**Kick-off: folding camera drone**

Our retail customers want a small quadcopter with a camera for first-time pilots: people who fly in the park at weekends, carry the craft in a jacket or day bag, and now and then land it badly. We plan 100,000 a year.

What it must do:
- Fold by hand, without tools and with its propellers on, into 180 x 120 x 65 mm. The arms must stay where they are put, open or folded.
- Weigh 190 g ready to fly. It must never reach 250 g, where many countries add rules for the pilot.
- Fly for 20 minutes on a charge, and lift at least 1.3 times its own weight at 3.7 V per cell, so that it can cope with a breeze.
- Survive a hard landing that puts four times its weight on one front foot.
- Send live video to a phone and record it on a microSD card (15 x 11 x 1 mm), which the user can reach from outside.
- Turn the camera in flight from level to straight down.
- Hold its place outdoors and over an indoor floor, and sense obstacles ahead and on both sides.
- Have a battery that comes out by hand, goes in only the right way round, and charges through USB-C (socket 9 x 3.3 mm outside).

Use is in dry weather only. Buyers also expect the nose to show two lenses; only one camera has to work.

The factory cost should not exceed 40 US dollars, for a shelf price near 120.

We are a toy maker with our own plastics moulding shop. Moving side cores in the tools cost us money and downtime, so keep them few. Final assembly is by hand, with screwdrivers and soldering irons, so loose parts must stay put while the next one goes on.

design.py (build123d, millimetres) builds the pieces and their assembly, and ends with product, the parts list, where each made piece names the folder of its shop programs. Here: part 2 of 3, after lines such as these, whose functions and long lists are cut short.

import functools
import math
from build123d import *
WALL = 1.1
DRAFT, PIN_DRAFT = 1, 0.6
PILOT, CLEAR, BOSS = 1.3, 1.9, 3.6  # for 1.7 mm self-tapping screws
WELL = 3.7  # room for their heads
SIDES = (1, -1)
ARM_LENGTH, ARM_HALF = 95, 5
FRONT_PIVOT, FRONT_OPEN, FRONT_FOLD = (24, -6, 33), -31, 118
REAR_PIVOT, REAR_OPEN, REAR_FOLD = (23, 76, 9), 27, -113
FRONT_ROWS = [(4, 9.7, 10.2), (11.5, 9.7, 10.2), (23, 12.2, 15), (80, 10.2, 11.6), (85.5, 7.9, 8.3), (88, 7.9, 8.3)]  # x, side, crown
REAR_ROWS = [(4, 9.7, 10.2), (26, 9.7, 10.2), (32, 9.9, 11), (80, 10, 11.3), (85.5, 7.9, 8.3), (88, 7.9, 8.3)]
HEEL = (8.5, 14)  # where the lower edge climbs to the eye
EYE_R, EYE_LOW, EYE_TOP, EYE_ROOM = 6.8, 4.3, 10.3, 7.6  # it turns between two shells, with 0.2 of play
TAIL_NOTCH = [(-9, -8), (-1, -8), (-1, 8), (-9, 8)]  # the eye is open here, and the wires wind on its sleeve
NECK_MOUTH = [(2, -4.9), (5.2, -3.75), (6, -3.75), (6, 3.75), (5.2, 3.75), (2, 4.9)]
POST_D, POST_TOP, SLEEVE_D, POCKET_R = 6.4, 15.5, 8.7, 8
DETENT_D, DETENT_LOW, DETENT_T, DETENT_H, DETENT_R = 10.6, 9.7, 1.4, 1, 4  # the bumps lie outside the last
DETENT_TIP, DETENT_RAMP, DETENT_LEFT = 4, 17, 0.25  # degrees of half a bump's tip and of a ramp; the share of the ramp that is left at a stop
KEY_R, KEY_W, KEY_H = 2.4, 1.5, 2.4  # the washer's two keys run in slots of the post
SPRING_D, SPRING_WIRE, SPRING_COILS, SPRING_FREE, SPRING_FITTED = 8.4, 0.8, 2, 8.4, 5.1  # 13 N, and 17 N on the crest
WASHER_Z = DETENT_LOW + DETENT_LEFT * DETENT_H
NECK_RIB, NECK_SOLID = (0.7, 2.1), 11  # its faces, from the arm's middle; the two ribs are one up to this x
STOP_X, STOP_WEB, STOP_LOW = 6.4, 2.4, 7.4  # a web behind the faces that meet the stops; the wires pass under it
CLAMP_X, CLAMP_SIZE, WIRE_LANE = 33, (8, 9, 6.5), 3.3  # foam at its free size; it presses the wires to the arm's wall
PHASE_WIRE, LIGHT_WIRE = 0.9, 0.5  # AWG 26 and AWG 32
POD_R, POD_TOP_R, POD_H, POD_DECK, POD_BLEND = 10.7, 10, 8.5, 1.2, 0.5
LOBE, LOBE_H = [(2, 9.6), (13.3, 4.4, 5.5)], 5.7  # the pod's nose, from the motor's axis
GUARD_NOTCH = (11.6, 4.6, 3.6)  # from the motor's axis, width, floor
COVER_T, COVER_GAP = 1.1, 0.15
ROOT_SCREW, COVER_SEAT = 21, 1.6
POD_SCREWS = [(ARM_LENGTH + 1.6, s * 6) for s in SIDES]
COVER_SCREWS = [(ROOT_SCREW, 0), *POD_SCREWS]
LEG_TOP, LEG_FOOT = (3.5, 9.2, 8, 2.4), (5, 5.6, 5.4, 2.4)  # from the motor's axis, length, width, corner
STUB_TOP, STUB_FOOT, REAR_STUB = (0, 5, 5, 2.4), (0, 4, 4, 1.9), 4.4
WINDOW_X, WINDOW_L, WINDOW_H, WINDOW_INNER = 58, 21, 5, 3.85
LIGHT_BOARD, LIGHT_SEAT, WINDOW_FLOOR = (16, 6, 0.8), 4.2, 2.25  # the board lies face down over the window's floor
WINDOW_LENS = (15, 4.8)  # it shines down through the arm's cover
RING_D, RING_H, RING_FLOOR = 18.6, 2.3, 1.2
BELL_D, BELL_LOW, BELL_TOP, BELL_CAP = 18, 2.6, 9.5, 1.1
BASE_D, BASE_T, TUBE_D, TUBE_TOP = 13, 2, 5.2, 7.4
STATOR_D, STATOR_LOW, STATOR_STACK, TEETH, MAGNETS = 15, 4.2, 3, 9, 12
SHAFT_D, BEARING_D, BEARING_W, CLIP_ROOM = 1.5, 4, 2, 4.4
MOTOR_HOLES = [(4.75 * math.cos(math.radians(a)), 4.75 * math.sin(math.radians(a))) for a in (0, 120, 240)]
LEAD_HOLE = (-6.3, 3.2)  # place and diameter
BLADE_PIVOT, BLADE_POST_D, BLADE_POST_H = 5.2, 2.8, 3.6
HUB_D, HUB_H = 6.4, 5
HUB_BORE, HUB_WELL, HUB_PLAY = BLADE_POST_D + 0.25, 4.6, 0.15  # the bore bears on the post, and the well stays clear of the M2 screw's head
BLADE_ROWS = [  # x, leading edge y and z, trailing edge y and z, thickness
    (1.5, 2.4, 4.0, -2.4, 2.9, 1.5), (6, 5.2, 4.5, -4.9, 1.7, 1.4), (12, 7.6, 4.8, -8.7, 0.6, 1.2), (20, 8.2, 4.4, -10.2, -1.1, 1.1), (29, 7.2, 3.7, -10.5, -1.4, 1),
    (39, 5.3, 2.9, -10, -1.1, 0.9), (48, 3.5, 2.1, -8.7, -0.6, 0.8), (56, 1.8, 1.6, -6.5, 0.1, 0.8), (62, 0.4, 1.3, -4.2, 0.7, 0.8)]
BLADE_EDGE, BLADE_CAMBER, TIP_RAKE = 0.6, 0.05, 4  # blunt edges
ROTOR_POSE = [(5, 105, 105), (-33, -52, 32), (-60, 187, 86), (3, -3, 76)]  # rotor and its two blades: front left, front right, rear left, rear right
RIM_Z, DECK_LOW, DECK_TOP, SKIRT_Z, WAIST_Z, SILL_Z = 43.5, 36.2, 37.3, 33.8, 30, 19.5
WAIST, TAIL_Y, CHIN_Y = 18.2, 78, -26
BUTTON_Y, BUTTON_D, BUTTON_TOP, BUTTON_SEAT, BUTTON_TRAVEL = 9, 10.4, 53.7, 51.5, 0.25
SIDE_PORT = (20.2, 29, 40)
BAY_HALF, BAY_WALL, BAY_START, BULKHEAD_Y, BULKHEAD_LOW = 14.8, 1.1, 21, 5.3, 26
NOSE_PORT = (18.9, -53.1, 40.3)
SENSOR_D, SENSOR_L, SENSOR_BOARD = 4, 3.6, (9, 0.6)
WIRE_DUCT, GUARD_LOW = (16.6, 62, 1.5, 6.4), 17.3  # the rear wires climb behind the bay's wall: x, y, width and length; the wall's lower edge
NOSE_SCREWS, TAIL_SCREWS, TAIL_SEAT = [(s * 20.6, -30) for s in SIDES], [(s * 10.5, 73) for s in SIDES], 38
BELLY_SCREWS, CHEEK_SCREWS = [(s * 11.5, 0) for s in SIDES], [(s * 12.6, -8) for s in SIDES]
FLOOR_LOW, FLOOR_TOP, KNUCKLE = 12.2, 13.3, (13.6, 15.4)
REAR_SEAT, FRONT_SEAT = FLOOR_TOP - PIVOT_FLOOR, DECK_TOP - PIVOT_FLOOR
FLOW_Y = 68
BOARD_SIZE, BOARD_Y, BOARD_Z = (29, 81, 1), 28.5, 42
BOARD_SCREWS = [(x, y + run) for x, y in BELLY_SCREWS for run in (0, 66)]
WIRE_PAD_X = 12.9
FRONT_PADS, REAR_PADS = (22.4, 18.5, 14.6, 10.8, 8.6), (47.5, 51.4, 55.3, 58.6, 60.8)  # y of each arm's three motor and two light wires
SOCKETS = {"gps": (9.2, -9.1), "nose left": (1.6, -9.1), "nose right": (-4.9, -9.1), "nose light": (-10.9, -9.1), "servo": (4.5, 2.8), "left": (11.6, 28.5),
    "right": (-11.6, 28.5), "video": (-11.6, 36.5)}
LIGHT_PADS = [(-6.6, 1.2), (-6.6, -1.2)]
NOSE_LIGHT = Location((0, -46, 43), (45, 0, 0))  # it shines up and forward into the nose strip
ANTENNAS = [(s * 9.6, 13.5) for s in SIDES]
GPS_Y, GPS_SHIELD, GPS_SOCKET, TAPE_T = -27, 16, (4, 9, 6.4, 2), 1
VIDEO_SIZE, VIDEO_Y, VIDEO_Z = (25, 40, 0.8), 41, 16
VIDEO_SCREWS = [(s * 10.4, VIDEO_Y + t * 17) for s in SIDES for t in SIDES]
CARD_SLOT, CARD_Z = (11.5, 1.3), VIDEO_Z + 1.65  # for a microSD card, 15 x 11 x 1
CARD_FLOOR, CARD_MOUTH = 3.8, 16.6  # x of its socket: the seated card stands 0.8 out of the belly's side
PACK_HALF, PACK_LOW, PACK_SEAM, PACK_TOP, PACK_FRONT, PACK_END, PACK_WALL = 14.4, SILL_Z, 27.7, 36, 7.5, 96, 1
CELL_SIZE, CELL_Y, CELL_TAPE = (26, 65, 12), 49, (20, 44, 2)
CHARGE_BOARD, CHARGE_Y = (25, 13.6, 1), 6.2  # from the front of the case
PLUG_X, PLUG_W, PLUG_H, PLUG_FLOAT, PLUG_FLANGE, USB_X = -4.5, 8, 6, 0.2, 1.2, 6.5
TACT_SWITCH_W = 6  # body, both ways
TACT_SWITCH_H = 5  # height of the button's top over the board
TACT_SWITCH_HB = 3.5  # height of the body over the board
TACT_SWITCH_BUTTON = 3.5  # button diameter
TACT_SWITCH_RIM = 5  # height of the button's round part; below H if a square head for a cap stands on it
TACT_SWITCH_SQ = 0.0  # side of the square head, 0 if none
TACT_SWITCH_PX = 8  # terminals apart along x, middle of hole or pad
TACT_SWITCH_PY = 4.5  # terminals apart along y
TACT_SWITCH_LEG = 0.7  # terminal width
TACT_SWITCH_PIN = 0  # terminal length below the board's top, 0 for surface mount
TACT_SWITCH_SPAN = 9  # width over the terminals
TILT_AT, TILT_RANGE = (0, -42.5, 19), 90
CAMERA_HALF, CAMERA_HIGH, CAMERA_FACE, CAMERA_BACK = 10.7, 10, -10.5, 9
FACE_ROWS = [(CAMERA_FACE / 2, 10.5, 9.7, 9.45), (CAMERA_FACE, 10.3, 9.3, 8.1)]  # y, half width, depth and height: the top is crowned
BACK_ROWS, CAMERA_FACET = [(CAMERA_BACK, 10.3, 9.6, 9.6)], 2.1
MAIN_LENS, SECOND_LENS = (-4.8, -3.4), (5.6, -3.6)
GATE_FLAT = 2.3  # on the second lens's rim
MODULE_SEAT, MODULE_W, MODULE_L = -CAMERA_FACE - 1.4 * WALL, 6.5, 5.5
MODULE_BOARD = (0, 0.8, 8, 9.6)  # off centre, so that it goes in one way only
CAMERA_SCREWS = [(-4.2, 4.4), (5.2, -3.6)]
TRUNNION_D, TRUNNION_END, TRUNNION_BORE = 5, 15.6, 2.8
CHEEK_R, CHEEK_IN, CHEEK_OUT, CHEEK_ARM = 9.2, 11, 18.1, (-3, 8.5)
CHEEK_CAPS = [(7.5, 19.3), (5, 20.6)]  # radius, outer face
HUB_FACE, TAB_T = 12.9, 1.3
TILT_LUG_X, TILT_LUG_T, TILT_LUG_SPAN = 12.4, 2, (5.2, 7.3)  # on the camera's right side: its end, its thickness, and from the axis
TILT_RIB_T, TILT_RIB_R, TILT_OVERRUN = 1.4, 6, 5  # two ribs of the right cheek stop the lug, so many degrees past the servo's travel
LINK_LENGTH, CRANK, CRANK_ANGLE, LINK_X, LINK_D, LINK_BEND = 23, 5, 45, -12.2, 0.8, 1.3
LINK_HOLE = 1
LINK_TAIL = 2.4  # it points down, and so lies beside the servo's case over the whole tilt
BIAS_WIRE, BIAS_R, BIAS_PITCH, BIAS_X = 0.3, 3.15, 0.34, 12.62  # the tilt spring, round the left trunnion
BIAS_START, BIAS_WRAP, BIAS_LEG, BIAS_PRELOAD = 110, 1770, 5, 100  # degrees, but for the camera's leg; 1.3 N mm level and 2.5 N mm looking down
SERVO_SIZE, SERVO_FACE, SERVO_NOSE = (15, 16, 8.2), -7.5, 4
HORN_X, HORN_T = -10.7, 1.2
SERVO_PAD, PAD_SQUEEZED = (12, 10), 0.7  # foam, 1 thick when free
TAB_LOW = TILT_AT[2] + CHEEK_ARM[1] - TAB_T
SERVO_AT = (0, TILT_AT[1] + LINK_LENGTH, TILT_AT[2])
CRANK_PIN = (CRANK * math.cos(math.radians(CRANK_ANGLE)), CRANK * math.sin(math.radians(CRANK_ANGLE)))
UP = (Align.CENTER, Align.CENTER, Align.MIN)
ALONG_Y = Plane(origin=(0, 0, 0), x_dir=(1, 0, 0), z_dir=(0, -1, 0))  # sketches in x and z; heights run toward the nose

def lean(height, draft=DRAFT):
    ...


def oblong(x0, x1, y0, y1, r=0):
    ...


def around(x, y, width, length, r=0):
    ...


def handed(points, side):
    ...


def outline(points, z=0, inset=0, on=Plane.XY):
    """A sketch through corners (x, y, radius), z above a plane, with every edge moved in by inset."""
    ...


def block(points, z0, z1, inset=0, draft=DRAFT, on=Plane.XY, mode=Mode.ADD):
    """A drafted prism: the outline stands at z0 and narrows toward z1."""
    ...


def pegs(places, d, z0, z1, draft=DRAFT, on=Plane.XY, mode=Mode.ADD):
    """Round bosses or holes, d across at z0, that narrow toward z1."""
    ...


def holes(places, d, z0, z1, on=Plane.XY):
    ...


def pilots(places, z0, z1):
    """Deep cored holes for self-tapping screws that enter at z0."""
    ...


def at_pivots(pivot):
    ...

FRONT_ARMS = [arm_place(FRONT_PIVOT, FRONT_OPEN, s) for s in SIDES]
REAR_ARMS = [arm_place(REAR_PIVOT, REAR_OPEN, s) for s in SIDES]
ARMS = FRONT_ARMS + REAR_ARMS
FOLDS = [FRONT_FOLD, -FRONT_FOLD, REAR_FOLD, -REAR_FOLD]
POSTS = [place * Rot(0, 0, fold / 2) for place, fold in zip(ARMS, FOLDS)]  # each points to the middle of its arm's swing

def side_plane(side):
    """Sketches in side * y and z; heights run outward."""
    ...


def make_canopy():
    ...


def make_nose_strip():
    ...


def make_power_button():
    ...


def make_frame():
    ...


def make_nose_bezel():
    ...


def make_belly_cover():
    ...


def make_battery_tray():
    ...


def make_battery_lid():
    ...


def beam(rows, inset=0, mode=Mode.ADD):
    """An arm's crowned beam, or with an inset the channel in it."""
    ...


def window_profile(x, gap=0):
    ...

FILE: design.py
def arm(rows, fold):
    motor, bosses = [(ARM_LENGTH, 0)], COVER_SEAT + WALL
    pod_draft = math.degrees(math.atan((POD_R - POD_TOP_R) / POD_H))
    with BuildPart() as room:
        beam([(5.6, *rows[0][1:]), *rows[1:]], 1)
        holes([(0, 0)], 2 * EYE_R, EYE_ROOM, 15)
        pegs([(0, 0)], 2 * (EYE_R - WALL), EYE_LOW - 1, EYE_ROOM)
        block(NECK_MOUTH, EYE_LOW - 1, EYE_ROOM)
        block(TAIL_NOTCH, EYE_LOW - 1, EYE_ROOM, draft=3)
        pegs([(0, 0)], SLEEVE_D, EYE_ROOM + 1, EYE_LOW - 2, mode=Mode.SUBTRACT)
        pegs(motor, 2 * (POD_R - WALL + lean(1, pod_draft)), -1, POD_H - POD_DECK, pod_draft)
        pegs(COVER_SCREWS, BOSS, bosses, 15, -DRAFT, mode=Mode.SUBTRACT)
        for side, (x, y) in zip(SIDES, POD_SCREWS):
            block(oblong(x - 1.2, x + 1.2, y, side * POD_R), bosses, POD_H, draft=-DRAFT, mode=Mode.SUBTRACT)
            block(oblong(2, ROOT_SCREW, side * NECK_RIB[0], side * NECK_RIB[1]), EYE_LOW, 15, draft=-PIN_DRAFT, mode=Mode.SUBTRACT)  # ties the sleeve to the beam
        block(oblong(2, NECK_SOLID, -NECK_RIB[1], NECK_RIB[1]), EYE_LOW, 15, draft=-PIN_DRAFT, mode=Mode.SUBTRACT)
        block(around(STOP_X, 0, STOP_WEB, 2 * ARM_HALF), STOP_LOW, 15, draft=-PIN_DRAFT, mode=Mode.SUBTRACT)
        block(around(ARM_LENGTH + POD_R - 1.5, 0, 3.4, 1), COVER_T, POD_H, draft=-DRAFT, mode=Mode.SUBTRACT)  # the cover bears on it
    with BuildPart() as cam:
        detent_lobes(DETENT_LOW, 90, 90 - abs(fold) / 2 + DETENT_TIP - DETENT_LEFT * DETENT_RAMP, 2, EYE_R + 0.5)
        pegs([(0, 0)], DETENT_D + 0.6, EYE_ROOM, 12, 0, mode=Mode.INTERSECT)
        pegs([(0, 0)], DETENT_D + 0.6, DETENT_LOW, 12, 0)
    with BuildPart() as pod:
        pegs(motor, 2 * POD_R, 0, POD_H, pod_draft)
        fillet(pod.faces().sort_by(Axis.Z)[-1].edges(), POD_BLEND)
    with BuildPart() as lobe:
        block([(ARM_LENGTH + x, -y, *r) for x, y, *r in LOBE] + [(ARM_LENGTH + x, y, *r) for x, y, *r in LOBE[::-1]], 0, LOBE_H, draft=2)
        chamfer(lobe.faces().sort_by(Axis.Z)[-1].edges(), POD_BLEND - 0.1)
    with BuildPart() as shell:
        beam(rows)
        extrude(outline([(-8, -1), (HEEL[1] + 1.3, -1), (HEEL[0], EYE_LOW), (-8, EYE_LOW)], -8, on=ALONG_Y), 16, dir=(0, -1, 0), mode=Mode.SUBTRACT)
        pegs([(0, 0)], 2 * EYE_R, EYE_LOW, EYE_TOP)
        add([pod.part, lobe.part])
        start, width, floor = GUARD_NOTCH
        block(oblong(ARM_LENGTH + start, ARM_LENGTH + 16, -width / 2, width / 2), floor, 8, draft=-3, mode=Mode.SUBTRACT)  # a propeller guard hooks in here
        add(room.part, mode=Mode.SUBTRACT)
        extrude(outline(window_profile(WINDOW_X, 0.1), -8, on=ALONG_Y), 16, dir=(0, -1, 0), mode=Mode.SUBTRACT)
        add(cam.part, mode=Mode.SUBTRACT)
        pegs([(0, 0)], POST_D + 0.2, EYE_LOW, POST_TOP, PIN_DRAFT, mode=Mode.SUBTRACT)
        pegs([(0, 0)], POST_D + 0.7, EYE_LOW, EYE_LOW + 0.5, 45, mode=Mode.SUBTRACT)  # lead-in
        pilots([(ROOT_SCREW, 0)], bosses, rows[2][2] - 2)
        holes(POD_SCREWS, PILOT, 0, POD_H)
        holes(motor, CLIP_ROOM, 5, POD_H)
        holes([(ARM_LENGTH + x, y) for x, y in MOTOR_HOLES], 1.8, POD_H - POD_DECK, POD_H)
        holes([(ARM_LENGTH + LEAD_HOLE[0], 0)], LEAD_HOLE[1], POD_H - POD_DECK - 0.5, POD_H)
    return shell.part


def detent_lobes(z, middle, half, r0, r1):
    """Two lobes under the height z, level for half degrees each way and then ramped: the detent's bumps, and the valleys they drop into."""
    edges = [(-half - DETENT_RAMP, 0), (-half, DETENT_H), (half, DETENT_H), (half + DETENT_RAMP, 0)]
    for turn in (middle, middle + 180):
        loft([outline(oblong(r0, r1, z - depth, z + 0.2), on=Plane(Rot(0, 0, turn + angle) * ALONG_Y.location)) for angle, depth in edges], ruled=True)


def make_front_arm():
    return arm(FRONT_ROWS, FRONT_FOLD)


def make_rear_arm():
    return arm(REAR_ROWS, REAR_FOLD)


def leg_section(sizes, z, inset=0):
    return outline(around(ARM_LENGTH + sizes[0], 0, *sizes[1:]), z, inset)


def arm_cover(leg, top, foot):
    half = ARM_HALF - WALL - COVER_GAP
    with BuildPart() as cover:
        side = [(HEEL[1], 0), (ARM_LENGTH - 5, 0), (ARM_LENGTH - 5, COVER_T), (HEEL[1] + 0.5, COVER_T), (HEEL[0] + 2.1, EYE_LOW - 0.1),
            (HEEL[0] + 1.3, EYE_LOW - 0.1), (HEEL[0] + 1.3, EYE_LOW - 1)]
        extrude(outline(side, -half, on=ALONG_Y), 2 * half, dir=(0, -1, 0))
        pegs([(ARM_LENGTH, 0)], 2 * (POD_R - WALL - COVER_GAP), 0, COVER_T, 4)
        pegs(COVER_SCREWS, WELL + 2 * WALL, COVER_T, COVER_SEAT + WALL, 0)
        holes(COVER_SCREWS, WELL, 0, COVER_SEAT)
        holes(COVER_SCREWS, CLEAR, 0, 4)
        block(around(WINDOW_X, 0, *WINDOW_LENS, 1.5), 0, COVER_T, -0.1, 0, mode=Mode.SUBTRACT)
        loft([leg_section(top, 0), leg_section(foot, -leg)], ruled=True)
        chamfer(cover.faces().sort_by(Axis.Z)[0].edges(), 0.5)
        loft([leg_section(top, COVER_T, WALL + 0.1), leg_section(foot, 1.3 - leg, WALL)], ruled=True, mode=Mode.SUBTRACT)
    return cover.part


def make_front_cover():
    return arm_cover(FRONT_PIVOT[2], LEG_TOP, LEG_FOOT)


def make_rear_cover():
    return arm_cover(REAR_STUB, STUB_TOP, STUB_FOOT)


def make_arm_window():
    inner = WINDOW_INNER
    with BuildPart() as window:
        block(oblong(-15, 15, -ARM_HALF, ARM_HALF), 0, WINDOW_H + 1)
        extrude(outline(window_profile(0), -8, on=ALONG_Y), 16, dir=(0, -1, 0), mode=Mode.INTERSECT)
        block(oblong(-15, 15, -inner - 0.05, inner + 0.05), 0, COVER_T, draft=0, mode=Mode.SUBTRACT)  # the cover passes here
        block(oblong(-15, 15, -inner, inner), WINDOW_FLOOR, WINDOW_H + 1, draft=0, mode=Mode.SUBTRACT)

        # The lens in the cover, and four steps that seat the board
        block(around(0, 0, *WINDOW_LENS, 1.5), COVER_T, 0, draft=3)
        block(around(0, 0, *WINDOW_LENS, 1.5), WINDOW_FLOOR, WINDOW_FLOOR - COVER_T, WALL, 3, mode=Mode.SUBTRACT)
        for x in (-4.8, 4.8):
            for side in SIDES:
                block(oblong(x - 0.6, x + 0.6, side * (LIGHT_BOARD[1] / 2 - 0.7), side * (inner + 0.2)), WINDOW_FLOOR, WINDOW_H, draft=PIN_DRAFT)
        block(around(0, 0, *LIGHT_BOARD[:2]), LIGHT_SEAT, WINDOW_H + 1, -0.1, -3, mode=Mode.SUBTRACT)
    return window.part


def make_detent_washer():
    with BuildPart() as washer:
        pegs([(0, 0)], DETENT_D, 0, DETENT_T, 0)
        holes([(0, 0)], POST_D + 0.1, 0, DETENT_T)
        for side in SIDES:
            block(oblong(side * KEY_R, side * (POST_D / 2 + 0.1), -KEY_W / 2, KEY_W / 2), 0, KEY_H, draft=0)
        detent_lobes(0, 0, DETENT_TIP, DETENT_R, DETENT_D / 2 - 0.1)
    return washer.part


def make_detent_spring():  # at its fitted length
    with BuildPart() as spring:
        pegs([(0, 0)], SPRING_D, 0, SPRING_FITTED, 0)
        holes([(0, 0)], SPRING_D - 2 * SPRING_WIRE, 0, SPRING_FITTED)
    return spring.part


def make_motor_ring():
    with BuildPart() as ring:
        pegs([(0, 0)], RING_D, 0, RING_H, 3)
        pegs([(0, 0)], RING_D - 2.6, RING_H, RING_FLOOR, 0, mode=Mode.SUBTRACT)
        holes([(0, 0)], CLIP_ROOM, 0, RING_H)
        holes(MOTOR_HOLES, 1.8, 0, RING_H)
        holes([(LEAD_HOLE[0], 0)], LEAD_HOLE[1], 0, RING_H)
    return ring.part


# Blades
def camber_point(row, share, lift=0):
    """A point of a blade's section: share 0 is the leading edge, 1 the trailing edge; lift 1 the upper face, -1 the lower."""
    x, y0, z0, y1, z1, thick = row
    swell = 4 * share * (1 - share)
    z = z0 + (z1 - z0) * share + BLADE_CAMBER * (y0 - y1) * swell * min(x / 12, 1)
    return Vector(x, y0 + (y1 - y0) * share, z + lift * (BLADE_EDGE + (thick - BLADE_EDGE) * swell) / 2)


def aerofoil(row):
    upper, lower = ([camber_point(row, k / 4, lift) for k in range(5)] for lift in (1, -1))
    edges = [Edge.make_spline(upper, parameters=range(5)), Edge.make_line(upper[-1], lower[-1]), Edge.make_spline(lower[::-1], parameters=range(5)),
        Edge.make_line(lower[0], upper[0])]
    return Face(Wire(edges))


def make_blade_a():
    """Turns anticlockwise, seen from above."""
    tip, lead, _, trail, *_ = BLADE_ROWS[-1]
    with BuildPart() as blade:
        loft([aerofoil(row) for row in BLADE_ROWS])
        block([(tip + 1, lead - 0.5), (tip - TIP_RAKE, trail - 2.5), (tip + 1, trail - 2.5)], -4, 6, draft=0, mode=Mode.SUBTRACT)
        for z in (0.05, HUB_H):
            pegs([(0, 0)], HUB_D, BLADE_POST_H - 0.1, z)
        chamfer(blade.faces().filter_by(Plane.XY).sort_by(Axis.Z)[-1].edges(), 0.25)
        holes([(0, 0)], HUB_BORE, 0, HUB_H)
        holes([(0, 0)], HUB_WELL, BLADE_POST_H - HUB_PLAY + 0.05, HUB_H + 1)
    return blade.part


def make_blade_b():
    with BuildPart() as blade:
        add(mirror(make_blade_a(), Plane.XZ, mode=Mode.PRIVATE))
    return blade.part


# Camera
def camera_skin(y, inset=0, mode=Mode.ADD):
    """The half of the camera's body from the tilt axis to its face or back."""
    rows, sections = [(0, CAMERA_HALF, CAMERA_HIGH, CAMERA_HIGH), *(FACE_ROWS if y < 0 else BACK_ROWS)], []
    share = 1 - inset * (1.4 if y < 0 else 1) / abs(y)
    for at, half, low, high in rows:
        side = [(half - CAMERA_FACET, -low, 1.6), (half, CAMERA_FACET - low, 1.6), (half, high - CAMERA_FACET, 1.6), (half - CAMERA_FACET, high, 1.6)]
        sections.append(outline(side + handed(side[::-1], -1), -at * share, inset, ALONG_Y))
    return loft(sections, mode=mode)


def camera_half(y):
    with BuildPart() as half:
        camera_skin(y)
        pegs([(0, 0)], TRUNNION_D, -TRUNNION_END, TRUNNION_END, 0, Plane.YZ)
        chamfer(half.faces().filter_by(Axis.X).edges().filter_by(GeomType.CIRCLE), 0.3)
        split(bisect_by=ALONG_Y, keep=Keep.TOP if y < 0 else Keep.BOTTOM)
        camera_skin(y, WALL, Mode.SUBTRACT)
        holes([(0, 0)], TRUNNION_BORE, -TRUNNION_END, TRUNNION_END, Plane.YZ)
    return half.part


def make_camera_front():
    face = -CAMERA_FACE
    with BuildPart() as front:
        add(camera_half(CAMERA_FACE))
        block(oblong(-7.4, 7, 2.3, 7.1, 0.8), face + 0.1, face - 0.5, draft=25, on=ALONG_Y, mode=Mode.SUBTRACT)  # name panel
        pegs([MAIN_LENS], 9.8, face - 0.5, face + 1.2, 8, ALONG_Y)
        pegs([MAIN_LENS], 7.6, face + 1.2, face + 0.6, 25, ALONG_Y, Mode.SUBTRACT)
        holes([MAIN_LENS], 5.1, face - 3, face + 2, ALONG_Y)
        pegs([SECOND_LENS], 8, face - 0.5, face + 1.4, 8, ALONG_Y)
        holes([SECOND_LENS], 5.6, face + 0.2, face + 2, ALONG_Y)
        pegs(CAMERA_SCREWS, BOSS + 0.4, face - 1, 0, on=ALONG_Y)
        holes(CAMERA_SCREWS, PILOT, 0, face - 2, ALONG_Y)

        # Ribs that clock the module by its square holder, and the tilt spring's ledge
        (x, z), half, back = MAIN_LENS, MODULE_W / 2 + 0.05, MODULE_SEAT - MODULE_L + 0.1
        block(oblong(x - half, x + 4.6, z + half, z + half + 1), back, face - 1, draft=-PIN_DRAFT, on=ALONG_Y)
        block(oblong(x + 4.2, x + 5.4, z - half, z + half + 1), back - 1.5, face - 1, draft=-PIN_DRAFT, on=ALONG_Y)
        for dx in (-2.2, 2.2):
            block(oblong(x + dx - 0.5, x + dx + 0.5, z - half, -8.9), back, face - 1, draft=-PIN_DRAFT, on=ALONG_Y)
        _, tip_y, tip_z = bias_path().edges()[-1] @ 1
        low = tip_z + BIAS_WIRE / 2 - lean(tip_y)
        block(oblong(CAMERA_HALF - 0.8, CAMERA_HALF + 1, low, low + 1.2), 0, 0.8 - tip_y, on=ALONG_Y)
        block(oblong(0.8 - CAMERA_HALF, -TILT_LUG_X, *TILT_LUG_SPAN), 0, TILT_LUG_T, on=ALONG_Y)  # meets the tilt stops
    return front.part


def make_camera_back():
    with BuildPart() as back:
        add(camera_half(CAMERA_BACK))
        pegs(CAMERA_SCREWS, WELL + 2, 0, 0.5 - CAMERA_BACK, -0.6, ALONG_Y)
        pegs(CAMERA_SCREWS, WELL, -WALL, -CAMERA_BACK - 1, -0.6, ALONG_Y, Mode.SUBTRACT)
        holes(CAMERA_SCREWS, CLEAR, 0, -WALL, ALONG_Y)
        holes([CRANK_PIN], LINK_HOLE, -CAMERA_HALF - 1, -8.5, Plane.YZ)  # the tilt link hooks in here
    return back.part


def make_second_lens():  # a dummy, with no camera behind it
    with BuildPart() as lens:
        with BuildSketch(Plane.XZ):
            with BuildLine():
                Polyline((0, 1.6), (0, 0), (2.7, 0), (2.7, 1.1))
                ThreePointArc((2.7, 1.1), (1.4, 1.47), (0, 1.6))
            make_face()
        revolve(axis=Axis.Z)
        block(oblong(-3, 3, GATE_FLAT, 4), -1, 2, draft=0, mode=Mode.SUBTRACT)
    return lens.part


def cheek_profile(back):
    """A cheek's side view without its disc: the arm that runs back to y."""
    low, high = CHEEK_ARM
    return [(0, low), (back, low), (back, high), (9, high), (3, high - 1.4), (0, high - 1.4)]


def cheek_slot(mode=Mode.ADD):
    """Its screw passes through a slot in the cheek's tab."""
    x, y = CHEEK_SCREWS[0][0], CHEEK_SCREWS[0][1] - TILT_AT[1]
    return block(oblong(CHEEK_IN - 2, x + CLEAR / 2, y - CLEAR / 2, y + CLEAR / 2, 0.9), CHEEK_ARM[1] - 2, CHEEK_ARM[1] + 1, draft=0, mode=mode)


def make_left_cheek():
    chin, screw = CHIN_Y - TILT_AT[1] - 0.2, CHEEK_SCREWS[0][1] - TILT_AT[1]
    low, high = CHEEK_ARM
    tang = 16.7
    with BuildPart() as cheek:
        pegs([(0, 0)], 2 * CHEEK_R, CHEEK_IN, CHEEK_OUT, on=Plane.YZ)
        chamfer(cheek.faces().sort_by(Axis.X)[-1].edges(), 0.5)
        block(cheek_profile(chin), CHEEK_IN, CHEEK_OUT - 0.2, draft=0.6, on=Plane.YZ)
        for r, x in CHEEK_CAPS:
            pegs([(0, 0)], 2 * r, CHEEK_OUT - 0.5, x, 4, Plane.YZ)
        chamfer(cheek.faces().sort_by(Axis.X)[-1].edges(), 0.3)
        notch = Plane(origin=(15.2, 0, 0), x_dir=(1, 0, 0), z_dir=(0, -math.cos(math.radians(32)), math.sin(math.radians(32))))
        block(oblong(-1, 4, -1.4, 1.4, 0.9), CHEEK_R + 1, CHEEK_R - 0.45, draft=0, on=notch, mode=Mode.SUBTRACT)

        # Tang with a tab for its screw, hollow, and hub
        rear = screw - 4.6
        block([(chin - 1, low), (chin + 2.5, low), (chin + 5, 0), (rear, 0), (rear, high), (chin - 1, high)], CHEEK_IN, tang, draft=0.6, on=Plane.YZ)
        block(oblong(rear - 0.5, screw + 2.8, high - TAB_T, high), CHEEK_IN, tang - 1.2, draft=0.6, on=Plane.YZ)
        pegs([(0, 0)], 2 * (CHEEK_R - 1.3), CHEEK_IN, CHEEK_OUT - WALL, on=Plane.YZ, mode=Mode.SUBTRACT)
        block([(0, low + WALL), (chin - WALL, low + WALL), (chin - WALL, high - WALL), (9, high - WALL), (3, high - 2.5), (0, high - 2.5)], CHEEK_IN,
            CHEEK_OUT - 1.3, draft=0.6, on=Plane.YZ, mode=Mode.SUBTRACT)
        hollow = [(chin - 2, low + WALL), (chin + 2, low + WALL), (chin + 4.5, WALL), (rear - WALL, WALL), (rear - WALL, high - WALL), (chin - 2, high - WALL)]
        block(hollow, CHEEK_IN, tang - WALL, draft=0.6, on=Plane.YZ, mode=Mode.SUBTRACT)
        pegs([(0, 0)], TRUNNION_D + 2.5, CHEEK_OUT - WALL, HUB_FACE, on=Plane.YZ)
        holes([(0, 0)], TRUNNION_D + 0.2, HUB_FACE, CHEEK_CAPS[0][1], Plane.YZ)
        block(oblong(1, 5, -1.2, 1.2), HUB_FACE, CHEEK_OUT - 0.4, on=Plane.YZ, mode=Mode.SUBTRACT)  # the camera lead's way out
        cheek_slot(Mode.SUBTRACT)
    return cheek.part


def make_right_cheek():
    with BuildPart() as cheek:
        add(mirror(make_left_cheek(), Plane.YZ, mode=Mode.PRIVATE))
        block(oblong(10.4, 11.6, 2, CHEEK_ARM[1] - 0.6), 1 - CHEEK_OUT, -HUB_FACE, draft=0.6, on=Plane.YZ)  # keeps the tilt link hooked in
        for angle, y in ((-TILT_OVERRUN, 0), (TILT_RANGE + TILT_OVERRUN, -TILT_LUG_T - TILT_RIB_T)):  # the tilt stops
            block(oblong(y, y + TILT_RIB_T, TILT_RIB_R, CHEEK_R - 1), 1 - CHEEK_OUT, -CHEEK_IN, draft=0.6, on=Plane(Rot(angle, 0, 0) * Plane.YZ.location))
    return cheek.part


LINK_PATH = [(-8.7, 0, 0), (LINK_X, 0, 0), (LINK_X, LINK_LENGTH, 0), *[(HORN_X + HORN_T + LINK_BEND + 0.1, LINK_LENGTH, z) for z in (0, -LINK_TAIL)]]


def make_tilt_link():
    with BuildPart() as link:
        with BuildLine() as path:
            FilletPolyline(*LINK_PATH, radius=LINK_BEND)
        with BuildSketch(Plane.YZ.offset(LINK_PATH[0][0])):
            Circle(LINK_D / 2)
        sweep(path=path.line)
    return link.part


@functools.cache
def bias_path():
    """The tilt spring's wire: from the roof of the left cheek, round the trunnion, to the ledge on the camera."""
    start, roof = math.radians(BIAS_START), CHEEK_ARM[1] - WALL - BIAS_WIRE / 2
    about = Plane(origin=(BIAS_X, 0, 0), x_dir=(0, math.cos(start), math.sin(start)), z_dir=(-1, 0, 0))
    coil = about * Edge.make_helix(BIAS_PITCH, BIAS_PITCH * BIAS_WRAP / 360, BIAS_R, lefthand=True)
    leg = (roof - (coil @ 0).Z) / -(coil % 0).Z
    return Wire([Edge.make_line(coil @ 0 - (coil % 0) * leg, coil @ 0), coil, Edge.make_line(coil @ 1, coil @ 1 + (coil % 1) * BIAS_LEG)])


def make_tilt_spring():  # it takes up the play of link, trunnions and servo
    path = bias_path()
    with BuildPart() as spring:
        with BuildSketch(Plane(origin=path @ 0, z_dir=path % 0)):
            Circle(BIAS_WIRE / 2)
        sweep(path=path)
    return spring.part


# Boards
def make_main_board():
    width, length, thick = BOARD_SIZE
    with BuildPart() as board:
        with BuildSketch():
            RectangleRounded(width, length, 2)
            with Locations(*[(x, y - BOARD_Y) for x, y in BOARD_SCREWS]):
                Circle(CLEAR / 2, mode=Mode.SUBTRACT)
        extrude(amount=thick)
    return board.part


def make_light_board():
    with BuildPart() as board:
        with BuildSketch():
            RectangleRounded(*LIGHT_BOARD[:2], 1)
        extrude(amount=LIGHT_BOARD[2])
    return board.part


# Bought parts
def make_motor_base():
    with BuildPart() as base:
        pegs([(0, 0)], BASE_D, RING_FLOOR, RING_FLOOR + BASE_T, 0)
        pegs([(0, 0)], TUBE_D, RING_FLOOR, TUBE_TOP, 0)
        holes([(0, 0)], BEARING_D - 0.6, 0, TUBE_TOP)
        holes([(0, 0)], BEARING_D, RING_FLOOR, RING_FLOOR + BEARING_W)
        holes([(0, 0)], BEARING_D, TUBE_TOP - BEARING_W, TUBE_TOP)
        holes(MOTOR_HOLES, 1.6, 0, RING_FLOOR + BASE_T)
        holes([(LEAD_HOLE[0], 0)], LEAD_HOLE[1] + 0.4, 0, RING_FLOOR + BASE_T)
    return base.part


def make_motor_stator():
    with BuildPart() as stator:
        with BuildSketch(Plane.XY.offset(STATOR_LOW)):
            Circle(STATOR_D / 2)
            Circle(STATOR_D / 2 - 0.6, mode=Mode.SUBTRACT)
            with PolarLocations(STATOR_D / 2, TEETH, 180 / TEETH):
                Rectangle(3, 1.2, mode=Mode.SUBTRACT)
            with PolarLocations(5, TEETH):
                Rectangle(4.2, 1.2)
            Circle(TUBE_D / 2 + 0.8)
            Circle(TUBE_D / 2, mode=Mode.SUBTRACT)
        extrude(amount=STATOR_STACK)
        with Locations((0, 0, STATOR_LOW + STATOR_STACK / 2)), PolarLocations(5.3, TEETH):
            Box(2.6, 2.6, STATOR_STACK + 1.6)  # coils
    return stator.part

def make_motor_bearing():
    with BuildPart() as bearing:
        pegs([(0, 0)], BEARING_D, 0, BEARING_W, 0)
        holes([(0, 0)], SHAFT_D + 0.02, 0, BEARING_W)
    return bearing.part


def make_motor_bell():
    posts = [(s * BLADE_PIVOT, 0) for s in SIDES]
    with BuildPart() as bell:
        pegs([(0, 0)], BELL_D, BELL_LOW, BELL_TOP, 0)
        fillet(bell.faces().sort_by(Axis.Z)[-1].edges(), 0.7)
        holes([(0, 0)], BELL_D - 1, BELL_LOW, BELL_TOP - BELL_CAP)
        with BuildSketch(Plane.XY.offset(BELL_TOP)):
            for angle in (38, 101, 218, 281):
                with BuildLine(mode=Mode.PRIVATE) as middle:
                    CenterArc((0, 0), 5.6, angle + 12, 17)
                SlotArc(middle.line.edge(), 3.2)  # cooling windows
        extrude(amount=-BELL_CAP, mode=Mode.SUBTRACT)
        pegs(posts, BLADE_POST_D, BELL_TOP, BELL_TOP + BLADE_POST_H, 0)
        holes(posts, 2, BELL_TOP - BELL_CAP, BELL_TOP + BLADE_POST_H)
        pegs([(0, 0)], 2.4, TUBE_TOP + 0.02, BELL_TOP, 0)  # hub, shaft and its clip
        pegs([(0, 0)], SHAFT_D, 0.2, BELL_TOP, 0)
        pegs([(0, 0)], 2.8, RING_FLOOR - 0.35, RING_FLOOR - 0.05, 0)
    return bell.part


def make_motor_magnets():
    with BuildPart() as magnets:
        with BuildSketch(Plane.XY.offset(STATOR_LOW - 0.3)):
            Circle(BELL_D / 2 - 0.5)
            Circle(STATOR_D / 2 + 0.2, mode=Mode.SUBTRACT)
            with PolarLocations(STATOR_D / 2 + 0.3, MAGNETS):
                Rectangle(1, 0.6, mode=Mode.SUBTRACT)
        extrude(amount=STATOR_STACK + 0.6)
    return magnets.part


def make_servo_case():
    wide, long, high = SERVO_SIZE
    with BuildPart() as case:
        block(oblong(-SERVO_NOSE, long - SERVO_NOSE, -high / 2, high / 2, 0.6), SERVO_FACE, SERVO_FACE + wide, draft=0, on=Plane.YZ)
        holes([(0, 0)], 3.05, SERVO_FACE, SERVO_FACE + 3, Plane.YZ)
    return case.part


def make_servo_horn():  # the output shaft with its horn
    with BuildPart() as horn:
        with BuildSketch(Plane.YZ.offset(HORN_X)):
            Circle(2.4)
            SlotCenterPoint((CRANK_PIN[0] / 2, CRANK_PIN[1] / 2), CRANK_PIN, 2.8)
            with Locations(CRANK_PIN):
                Circle(LINK_HOLE / 2, mode=Mode.SUBTRACT)
        extrude(amount=HORN_T)
        pegs([(0, 0)], 4, HORN_X, SERVO_FACE - 0.1, 0, Plane.YZ)
        pegs([(0, 0)], 3, HORN_X, SERVO_FACE + 2.9, 0, Plane.YZ)
    return horn.part


def make_camera_module():
    """Looks along +z from the shoulder of its barrel."""
    with BuildPart() as module:
        block(around(0, 0, MODULE_W, MODULE_W), -MODULE_L, -3, draft=0)  # sensor and holder
        block(around(*MODULE_BOARD, 0.8), -MODULE_L, -MODULE_L - 0.8, draft=0)  # board with the USB bridge
        block(around(0, 0, 5, 5), -MODULE_L - 0.8, -MODULE_L - 1.6, draft=0)
        pegs([(0, 0)], 6.2, -3, 0, 0)
        pegs([(0, 0)], 5, 0, 1.7, 0)
        pegs([(0, 0)], 4, 1.7, 1.1, 60, mode=Mode.SUBTRACT)
    return module.part


def make_flow_camera():
    with BuildPart() as module:
        block(around(0, 0, 6.5, 6.5), 0, 3, draft=0)
        pegs([(0, 0)], 4.8, 0, -1, 0)
    return module.part


def make_obstacle_sensor():
    with BuildPart() as sensor:
        pegs([(0, 0)], SENSOR_D, 0, SENSOR_L, 0)
        fillet(sensor.faces().sort_by(Axis.Z)[-1].edges(), 1.4)
        length, thick = SENSOR_BOARD  # the emitter's driver and the demodulator
        with BuildSketch(), Locations(((length - SENSOR_D) / 2, 0)):
            SlotOverall(length, SENSOR_D)
        extrude(amount=-thick)
        block(around(length / 3, 0, 4, 3), -thick, -thick - 0.8, draft=0)
    return sensor.part


def make_gps_module():
    with BuildPart() as gps:
        block(around(0, 0, GPS_SHIELD, GPS_SHIELD), 0, 2, draft=0)  # receiver and compass under a shield
        block(around(*GPS_SOCKET), 0.3, 2, draft=0)
        block(around(0, 0, 20, 20, 1), 2, 2.8, draft=0)
        block(around(0, 0, 18, 18, 1.5), 2.8, 6.8, draft=0)  # ceramic patch, 18 x 18 x 4
        pegs([(1, 0)], 2, 6.8, 7.2, 30)
    return gps.part


def make_video_board():
    width, length, thick = VIDEO_SIZE
    with BuildPart() as board:
        block(around(0, 0, width, length, 1.5), 0, thick, draft=0)
        block(around(-5.5, 0, 13, 25), thick, thick + 2, draft=0)  # shield over processor and radio
        block(oblong(CARD_FLOOR - 1.2, CARD_MOUTH, -6.5, 6.5), 0, thick + 1.8, draft=0)  # push-push socket, on a tab of the board
        block(oblong(CARD_FLOOR, CARD_MOUTH, -5.6, 5.6), CARD_Z - VIDEO_Z - 0.55, CARD_Z - VIDEO_Z + 0.55, draft=0, mode=Mode.SUBTRACT)  # microSD, 15 x 11 x 1
        for y in (-17, 17):
            block(around(0, y, 9, 3.4), thick, thick + 1.8, draft=0)  # sockets of the camera leads
        holes([(x, y - VIDEO_Y) for x, y in VIDEO_SCREWS], CLEAR, 0, thick)
    return board.part


def make_cell():
    with BuildPart() as cell:
        Box(*CELL_SIZE, align=UP)
        fillet(cell.edges().filter_by(Axis.Y), 2.5)
    return cell.part


def make_charge_board():
    """Protection and charger, with the power socket and a USB-C socket; y runs from the front of the case, z from its seam."""
    width, high, thick = CHARGE_BOARD
    with BuildPart() as board:
        block(around(0, 0, width, high, 2), -CHARGE_Y, -CHARGE_Y - thick, draft=0, on=ALONG_Y)
        block(around(PLUG_X, 0, PLUG_W, PLUG_H), -0.1, -CHARGE_Y, draft=0, on=ALONG_Y)
        block(around(USB_X, 0, 9, 3.2, 1.5), -0.1, -CHARGE_Y, draft=0, on=ALONG_Y)
        block(around(USB_X, 0, 8.3, 2.5, 1.2), 0, -5.5, draft=0, on=ALONG_Y, mode=Mode.SUBTRACT)
        block(around(USB_X, 0, 6.6, 0.7), -1.2, -5.5, draft=0, on=ALONG_Y)
        for side in SIDES:
            block(around(PLUG_X + side * 2, 0, 0.7, 3.9), 0, -5.4, draft=0, on=ALONG_Y, mode=Mode.SUBTRACT)
            block(around(PLUG_X + side * 2, 0, 0.7, 3.9), -1, 0, draft=-30, on=ALONG_Y, mode=Mode.SUBTRACT)  # lead-in
    return board.part


def make_battery_plug():
    """y runs from the front of the battery's case."""
    back, wide = PACK_FRONT - BULKHEAD_Y, PLUG_W / 2 + PLUG_FLANGE
    flange = oblong(-wide, wide, -PLUG_H / 2 - PLUG_FLANGE, PLUG_H / 2)
    with BuildPart() as plug:
        block(around(0, 0, PLUG_W, PLUG_H), 0.1, back + 2.4, draft=0, on=ALONG_Y)
        block(flange, 0.1, back - 1.2, draft=0, on=ALONG_Y)
        block(flange, back + 0.2, back + 2.4, draft=0, on=ALONG_Y)
        for side in SIDES:
            block(around(side * 2, 0, 0.6, 3.6), 0.1, -4, draft=0, on=ALONG_Y)
            block(around(side * 2, 0, 0.6, 3.6), -4, -5, draft=11, on=ALONG_Y)  # lead-in
    return plug.part


def make_tact_switch_body():
    side, pin = TACT_SWITCH_W / 2, TACT_SWITCH_PX / 2
    leg = [(side - 0.3, 1), (side - 0.3, 1.3), (side + 0.7, 1.3), (side + 0.7, 0.3), (TACT_SWITCH_SPAN / 2, 0.3), (TACT_SWITCH_SPAN / 2, 0), (side + 0.4, 0),
        (side + 0.4, 1)]
    if TACT_SWITCH_PIN:  # kinked, so that it holds in the board until it is soldered
        leg = [(side - 0.3, 1), (side - 0.3, 1.3), (pin + 0.15, 1.3), (pin + 0.15, 0), (TACT_SWITCH_SPAN / 2, -1), (pin + 0.15, -2), (pin + 0.1, -TACT_SWITCH_PIN),
               (pin - 0.1, -TACT_SWITCH_PIN), (pin - 0.15, -2), (TACT_SWITCH_SPAN / 2 - 0.3, -1), (pin - 0.15, 0), (pin - 0.15, 1)]
    with BuildPart() as body:
        with Locations((0, 0, (TACT_SWITCH_HB - 0.4) / 2)):
            Box(TACT_SWITCH_W, TACT_SWITCH_W, TACT_SWITCH_HB - 0.4)
        with Locations((0, 0, TACT_SWITCH_HB - 0.2)):
            Box(TACT_SWITCH_W - 0.3, TACT_SWITCH_W - 0.3, 0.4)  # the steel cover
        with Locations(*[(s * 0.38 * TACT_SWITCH_W, t * 0.38 * TACT_SWITCH_W, TACT_SWITCH_HB + 0.1) for s in (-1, 1) for t in (-1, 1)]):
            Cylinder(0.07 * TACT_SWITCH_W, 0.2)  # the pegs that rivet it on
        with Locations((0, 0, TACT_SWITCH_HB)):
            Cylinder(TACT_SWITCH_BUTTON / 2 + 0.1, 2.6, mode=Mode.SUBTRACT)
        for y in (-TACT_SWITCH_PY / 2, TACT_SWITCH_PY / 2):
            with BuildSketch(Plane.XZ.offset(y)):
                with BuildLine():
                    Polyline(*leg, close=True)
                make_face()
                mirror(about=Plane.YZ)
            extrude(amount=TACT_SWITCH_LEG / 2, both=True)
    return body.part


def make_tact_switch_button():
    with BuildPart() as button:
        with Locations((0, 0, TACT_SWITCH_HB - 0.8)):
            Cylinder(TACT_SWITCH_BUTTON / 2, TACT_SWITCH_RIM - TACT_SWITCH_HB + 0.8, align=(Align.CENTER, Align.CENTER, Align.MIN))
        chamfer(button.faces().sort_by(Axis.Z)[-1].edges(), 0.15)
        if TACT_SWITCH_SQ:
            with Locations((0, 0, (TACT_SWITCH_RIM + TACT_SWITCH_H) / 2)):
                Box(TACT_SWITCH_SQ, TACT_SWITCH_SQ, TACT_SWITCH_H - TACT_SWITCH_RIM)  # a cap presses onto it
    return button.part


def foam(width, length, high=TAPE_T):
    with BuildPart() as pad:
        Box(width, length, high, align=UP)
    return pad.part


def make_antenna():
    with BuildPart() as foil:
        Box(5, 13, 0.3, align=UP)
        with Locations((0, 4.5, 0.3)):
            Box(1.6, 2.4, 0.7, align=UP)  # the coax is soldered on here
    return foil.part


def screw(d, length, head, high, point):
    """A cross-recessed pan head screw; the head bears on z = 0."""
    with BuildPart() as part:
        with BuildSketch(Plane.XZ):
            with BuildLine():
                tip = [(0.15, -length), (d / 2, 0.8 * d - length)] if point else [(0.38 * d, -length), (d / 2, 0.12 * d - length)]
                Polyline((0.32 * head, high), (0, high), (0, -length), *tip, (d / 2, 0), (head / 2, 0), (head / 2, 0.45 * high))
                RadiusArc((head / 2, 0.45 * high), (0.32 * head, high), -0.7 * high)
            make_face()
        revolve(axis=Axis.Z)
        with BuildSketch(Plane.XY.offset(high)):
            Rectangle(0.55 * head, 0.13 * head)
            Rectangle(0.13 * head, 0.55 * head)
        extrude(amount=-0.55 * high, mode=Mode.SUBTRACT)
    return part.part


# Places
FLIP = Rot(180, 0, 0)
MOTORS = [place * Pos(ARM_LENGTH, 0, POD_H) for place in ARMS]
ROTORS = [Location(place.position, (0, 0, pose[0])) for place, pose in zip(MOTORS, ROTOR_POSE)]
BLADES = [[Location((place * Pos(s * BLADE_PIVOT, 0, BELL_TOP)).position, (0, 0, angle)) for s, angle in zip(SIDES, pose[1:])]
    for place, pose in zip(ROTORS, ROTOR_POSE)]
WINDOWS = [place * Pos(WINDOW_X, 0, 0) for place in ARMS]
ARM_LIGHT = Pos(0, 0, LIGHT_SEAT + LIGHT_BOARD[2]) * FLIP
NOSE_SENSORS = [ALONG_Y.location * Pos(s * NOSE_PORT[0], NOSE_PORT[2], -NOSE_PORT[1] - SENSOR_L) * Rot(0, 0, 90 + 90 * s) for s in SIDES]
SIDE_SENSORS = [side_plane(s).location * Pos(s * SIDE_PORT[1], SIDE_PORT[2], SIDE_PORT[0] - SENSOR_L) * Rot(0, 0, 90 - 90 * s) for s in SIDES]
CAMERA = Pos(*TILT_AT)
FORWARD = CAMERA * ALONG_Y.location
BOARD_TOP = BOARD_Z + BOARD_SIZE[2]

if __name__ == "__main__":
    front_arm, rear_arm, front_cover, rear_cover = make_front_arm(), make_rear_arm(), make_front_cover(), make_rear_cover()
    arm_window, light_board, detent_washer, motor_ring = make_arm_window(), make_light_board(), make_detent_washer(), make_motor_ring()
    motor_base, motor_stator, motor_bearing, motor_bell, motor_magnets = make_motor_base(), make_motor_stator(), make_motor_bearing(), make_motor_bell(), make_motor_magnets()
    blade_a, blade_b, sensor = make_blade_a(), make_blade_b(), make_obstacle_sensor()
    detent_spring, wire_clamp, antenna = make_detent_spring(), foam(*CLAMP_SIZE), make_antenna()
    shell_screw = screw(1.7, 6, 3.2, 1.4, True)
    motor_screw, blade_screw = screw(1.6, 4, 3.2, 1.3, False), screw(2, 4, 4, 1.6, False)

    assembly = Compound(children=[
        Location() * make_frame(),  # Frame-1
        Location() * make_canopy(),  # Canopy-1
        Location() * make_belly_cover(),  # Belly cover-1
        Location() * make_nose_strip(),  # Nose strip-1
        Location() * make_nose_bezel(),  # Nose bezel-1
        Pos(0, BUTTON_Y, 0) * make_power_button(),  # Power button-1
        *[place * front_arm for place in FRONT_ARMS],  # Front arm
        *[place * rear_arm for place in REAR_ARMS],  # Rear arm
        *[place * front_cover for place in FRONT_ARMS],  # Front arm cover
        *[place * rear_cover for place in REAR_ARMS],  # Rear arm cover
        *[place * arm_window for place in WINDOWS],  # Arm window
        *[place * ARM_LIGHT * light_board for place in WINDOWS],  # Light board
        NOSE_LIGHT * light_board,  # Light board-5
        *[place * Pos(CLAMP_X, 0, COVER_T) * wire_clamp for place in ARMS],  # Wire clamp
        *[place * Pos(0, 0, WASHER_Z) * detent_washer for place in POSTS],  # Detent washer
        *[place * Pos(0, 0, WASHER_Z + DETENT_T) * detent_spring for place in POSTS],  # Detent spring
        *[place * motor_ring for place in MOTORS],  # Motor ring
        *[place * motor_base for place in MOTORS],  # Motor base
        *[place * motor_stator for place in MOTORS],  # Motor stator
        *[place * Pos(0, 0, z) * motor_bearing for place in MOTORS for z in (RING_FLOOR, TUBE_TOP - BEARING_W)],  # Motor bearing
        *[place * motor_bell for place in ROTORS],  # Motor bell
        *[place * motor_magnets for place in ROTORS],  # Motor magnets
        *[place * Pos(x, y, -POD_DECK) * FLIP * motor_screw for place in MOTORS for x, y in MOTOR_HOLES],  # Motor screw
        *[place * blade_a for place in BLADES[1] + BLADES[2]],  # Propeller blade A
        *[place * blade_b for place in BLADES[0] + BLADES[3]],  # Propeller blade B
        *[place * Pos(0, 0, BLADE_POST_H) * blade_screw for pair in BLADES for place in pair],  # Blade screw
        CAMERA * make_camera_front(),  # Camera front-1
        CAMERA * make_camera_back(),  # Camera back-1
        FORWARD * Pos(*MAIN_LENS, MODULE_SEAT) * make_camera_module(),  # Camera module-1
        FORWARD * Pos(*SECOND_LENS, 0.2 - CAMERA_FACE) * make_second_lens(),  # Second lens-1
        CAMERA * make_left_cheek(),  # Left cheek-1
        CAMERA * make_right_cheek(),  # Right cheek-1
        CAMERA * Pos(0, *CRANK_PIN) * make_tilt_link(),  # Tilt link-1
        CAMERA * make_tilt_spring(),  # Tilt spring-1
        Pos(*SERVO_AT) * make_servo_case(),  # Servo case-1
        Pos(*SERVO_AT) * make_servo_horn(),  # Servo horn-1
        Pos(*SERVO_AT) * Pos(0, SERVO_NOSE, SERVO_SIZE[2] / 2) * foam(*SERVO_PAD),  # Servo pad-1
        Pos(0, BOARD_Y, BOARD_Z) * make_main_board(),  # Main board-1
        Pos(0, BUTTON_Y, BOARD_TOP) * make_tact_switch_body(),  # Switch body-1
        Pos(0, BUTTON_Y, BOARD_TOP) * make_tact_switch_button(),  # Switch plunger-1
        Pos(0, GPS_Y, DECK_TOP) * foam(GPS_SHIELD, GPS_SHIELD),  # GPS tape-1
        Pos(0, GPS_Y, DECK_TOP + TAPE_T) * make_gps_module(),  # GPS module-1
        Pos(0, VIDEO_Y, VIDEO_Z) * make_video_board(),  # Video board-1
        *[Pos(x, y, FLOOR_TOP) * antenna for x, y in ANTENNAS],  # Antenna
        Pos(0, FLOW_Y, FLOOR_TOP) * make_flow_camera(),  # Flow camera-1
        *[place * sensor for place in NOSE_SENSORS + SIDE_SENSORS],  # Obstacle sensor
        Pos(PLUG_X, PACK_FRONT, PACK_SEAM) * make_battery_plug(),  # Battery plug-1
        Location() * make_battery_tray(),  # Battery tray-1
        Location() * make_battery_lid(),  # Battery lid-1
        Pos(0, CELL_Y - 4, PACK_LOW + PACK_WALL) * foam(*CELL_TAPE),  # Cell tape-1
        Pos(0, CELL_Y, PACK_LOW + PACK_WALL + CELL_TAPE[2]) * make_cell(),  # Cell-1
        Pos(0, PACK_FRONT, PACK_SEAM) * make_charge_board(),  # Charge board-1
        *[place * Pos(x, y, COVER_SEAT) * FLIP * shell_screw for place in ARMS for x, y in COVER_SCREWS],  # Cover screw
        *[Pos(x, y, z) * FLIP * shell_screw for pivot, z in ((FRONT_PIVOT, FRONT_SEAT), (REAR_PIVOT, REAR_SEAT)) for x, y in at_pivots(pivot)],  # Pivot screw
        *[Pos(x, y, z) * FLIP * shell_screw for places, z in ((NOSE_SCREWS, DECK_LOW), (TAIL_SCREWS, TAIL_SEAT)) for x, y in places],  # Canopy screw
        *[Pos(x, y, BULKHEAD_LOW - WALL) * FLIP * shell_screw for x, y in BELLY_SCREWS],  # Belly screw
        *[Pos(x, y, TAB_LOW + TAB_T) * shell_screw for x, y in CHEEK_SCREWS],  # Cheek screw
        *[Pos(x, y, BOARD_TOP) * shell_screw for x, y in BOARD_SCREWS],  # Board screw
        *[Pos(x, y, VIDEO_Z + VIDEO_SIZE[2]) * shell_screw for x, y in VIDEO_SCREWS],  # Video screw
        *[FORWARD * Pos(x, z, -WALL) * FLIP * shell_screw for x, z in CAMERA_SCREWS],  # Camera screw
    ])

    CORNERS = ["front left", "front right", "rear left", "rear right"]
    SPINS = [-1, 1, 1, -1]  # anticlockwise is positive
    BLADE_NAMES = [[f"Propeller blade {hand}-{k}" for k in ks] for hand, ks in (("B", (1, 2)), ("A", (1, 2)), ("A", (3, 4)), ("B", (3, 4)))]
    ARM_NAMES = ["Front arm-1", "Front arm-2", "Rear arm-1", "Rear arm-2"]
    COVER_NAMES = ["Front arm cover-1", "Front arm cover-2", "Rear arm cover-1", "Rear arm cover-2"]
    Z, DOWN = [0, 0, 1], [0, 0, -1]
    MOTOR = "brushless outrunner motor 1503, 4000 KV, 0.25 ohm, 3.7 V 4.5 A, sensorless, two blade posts"
    SERVO = "micro servo 2 g, 3.7 V, 0.02 N m, plastic gears, potentiometer, JST SH plug"
    CELL = "lithium polymer cell 122665, 3.7 V 2 Ah 15C, with protection, thermistor and USB-C charge board"
    SWITCH = "tactile switch 6 x 6 x 5, surface mount, 1.6 N"

    def copies(name, count, group=0):
        return [f"{name}-{group * count + k + 1}" for k in range(count)]

    def moulded(name, material="ABS", finish="#2b2c30 plastic"):
        return {name: {"folder": name.lower().replace(" ", "_"), "material": material, "finish": finish}}

    def bought(name, what, material, finish, grams, **more):
        return {name: {"bought": what, "material": material, "finish": finish, "grams": grams, **more}}

    def tapped(d, pitch, places, z0, z1):
        return [{"male": False, "d": d, "pitch": pitch, "from": [x, y, z0], "to": [x, y, z1]} for x, y in places]

    def each(names, way, travel):
        return {"put": list(names), "from": list(way), "travel": travel}

    def turn_to(now, wanted):
        return (wanted - now + 180) % 360 - 180

    def blades_at(k, rotor, first, second):
        """Joint values that set a rotor and its blades to these angles from its arm."""
        arm, pose = ARMS[k].orientation.Z, ROTOR_POSE[k]
        turn = turn_to(pose[0], arm + rotor)
        blades = {f"{CORNERS[k]} blade {j + 1}": turn_to(0, angle - rotor - 180 * j) - turn_to(0, pose[j + 1] - pose[0] - 180 * j)
            for j, angle in enumerate((first, second))}
        return {f"{CORNERS[k]} rotor": turn, **blades}

    def stowed(k):
        """Both blades lie back beside the arm, splayed a little from the body."""
        away = -14 * math.copysign(1, FOLDS[k])
        return blades_at(k, 90 - away, 180 - away, 180 - away)

    def flung_out(k):
        return {name: angle for name, angle in blades_at(k, 0, 0, 180).items() if "blade" in name}

    def cable(d, colour, *legs):
        """A cable through the points of each (body, points)."""
        stops = [(body, Vector(p)) for body, points in legs for p in points]
        runs = [(b - a).normalized() for (_, a), (_, b) in zip(stops, stops[1:])]
        ways = [before + after for before, after in zip(runs[:1] + runs, runs + runs[-1:])]
        return {"d": d, "finish": f"{colour} plastic", "through": [[body, [round(v, 2) for v in p], [round(v, 3) for v in way.normalized()]]
            for (body, p), way in zip(stops, ways)]}

    def arm_wires(k):
        """Three motor wires and two light wires along the wall of an arm that lies outside in the fold. Folding winds 10 mm of them onto the
        eye's sleeve, at a radius of 5 mm, out of a loop in the body. They come down on the main board's top, where an iron reaches them."""
        side, front, place = SIDES[k % 2], k < 2, ARMS[k]
        y, wires = -math.copysign(1, FOLDS[k]), []
        rows = [(PHASE_WIRE, "black", 4.9), (PHASE_WIRE, "red", 5.85), (PHASE_WIRE, "yellow", 6.8), (LIGHT_WIRE, "red", 5.4), (LIGHT_WIRE, "black", 6.3)]
        for n, (d, colour, z) in enumerate(rows):
            nested = 0.55 * (n > 2)  # the light wires lie in the grooves between the others
            lane, r = (WIRE_LANE - nested) * y, SLEEVE_D / 2 + 0.8 - nested
            if n < 3:
                t = y * (n - 1) * PHASE_WIRE
                start = [(ARM_LENGTH + LEAD_HOLE[0], t, POD_H + STATOR_LOW - 0.8), (ARM_LENGTH + LEAD_HOLE[0], t, POD_H - 0.5), (ARM_LENGTH - 9.5, t, 5.2),
                    (78, t + y, z + 0.4), (68, lane, z + 0.9), (48, lane, z + 0.9)]
            else:
                pad_x, pad_y, back = (Pos(WINDOW_X, 0, 0) * ARM_LIGHT * Pos(*LIGHT_PADS[n - 3], 0)).position
                start = [(pad_x, pad_y, back), (pad_x - 1.6, pad_y + 0.2 * y, back + 1.8), (WINDOW_X - 14, lane - 0.3 * y, z + 0.4)]
            eye = [(r * math.cos(math.radians(a)), r * y * math.sin(math.radians(a)), z) for a in (38, 65, 90)]
            in_arm = [(place * Pos(*p)).position for p in start + [(CLAMP_X + 5, lane, z), (CLAMP_X - 5, lane, z), (14, lane, z), (STOP_X, lane, z), *eye[:2]]]
            run_off = [(place * Pos(*p)).position for p in (eye[2], (-4.6, (r - 0.4) * y, z))]
            level = place.position.Z + (z if n < 3 else 7.55 + 0.55 * (n - 3))
            if front:
                pad = FRONT_PADS[n]
                loop = [(13.8, -9.2), (11, -13), (7.2, -12.2), (6.8, -8), (10.5, -5), (14.6, -3), (15.9, 0.5)]
                climb = [(15.9, max(pad - 8, 2), level), (15.5, pad - 5, BOARD_TOP + 1.2), (14, pad - 2.4, BOARD_TOP + 3.6)]
            else:
                pad, y0 = REAR_PADS[n], WIRE_DUCT[1] + (n - 2) * 1.1
                loop = [(13.4, 79.4), (11.2, 82.8), (7.8, 82.2), (6.8, 78), (7.2, 71), (10.6, 67.4)]
                climb = [(13.6, y0 + 0.8, 15.1), (15.8, y0, 16.1), (16.55, y0, 18.6), (16.55, y0, 36), (16, y0, 41.5),
                    (14.6, (y0 + pad) / 2 + 0.8, BOARD_TOP + 3.6)]
            in_body = [(a, b, level) for a, b in loop] + climb + [(WIRE_PAD_X, pad, BOARD_TOP + 1.2), (WIRE_PAD_X, pad, BOARD_TOP)]
            wires.append(cable(d, colour, (f"{CORNERS[k]} arm", in_arm), ("frame", run_off + handed(in_body, side))))
        return wires

    def plugged(socket, dx=0):
        """Where a lead enters one of the main board's sockets."""
        x, y = SOCKETS[socket]
        return x + dx, y, BOARD_TOP + 1

    def cores(d, colours, *legs, spread=(1, 0, 0)):
        """A lead of several cores side by side."""
        shifts = [Vector(spread) * d * (k - (len(colours) - 1) / 2) for k in range(len(colours))]
        return [cable(d, colour, *[(body, [Vector(p) + shift for p in points]) for body, points in legs]) for colour, shift in zip(colours, shifts)]
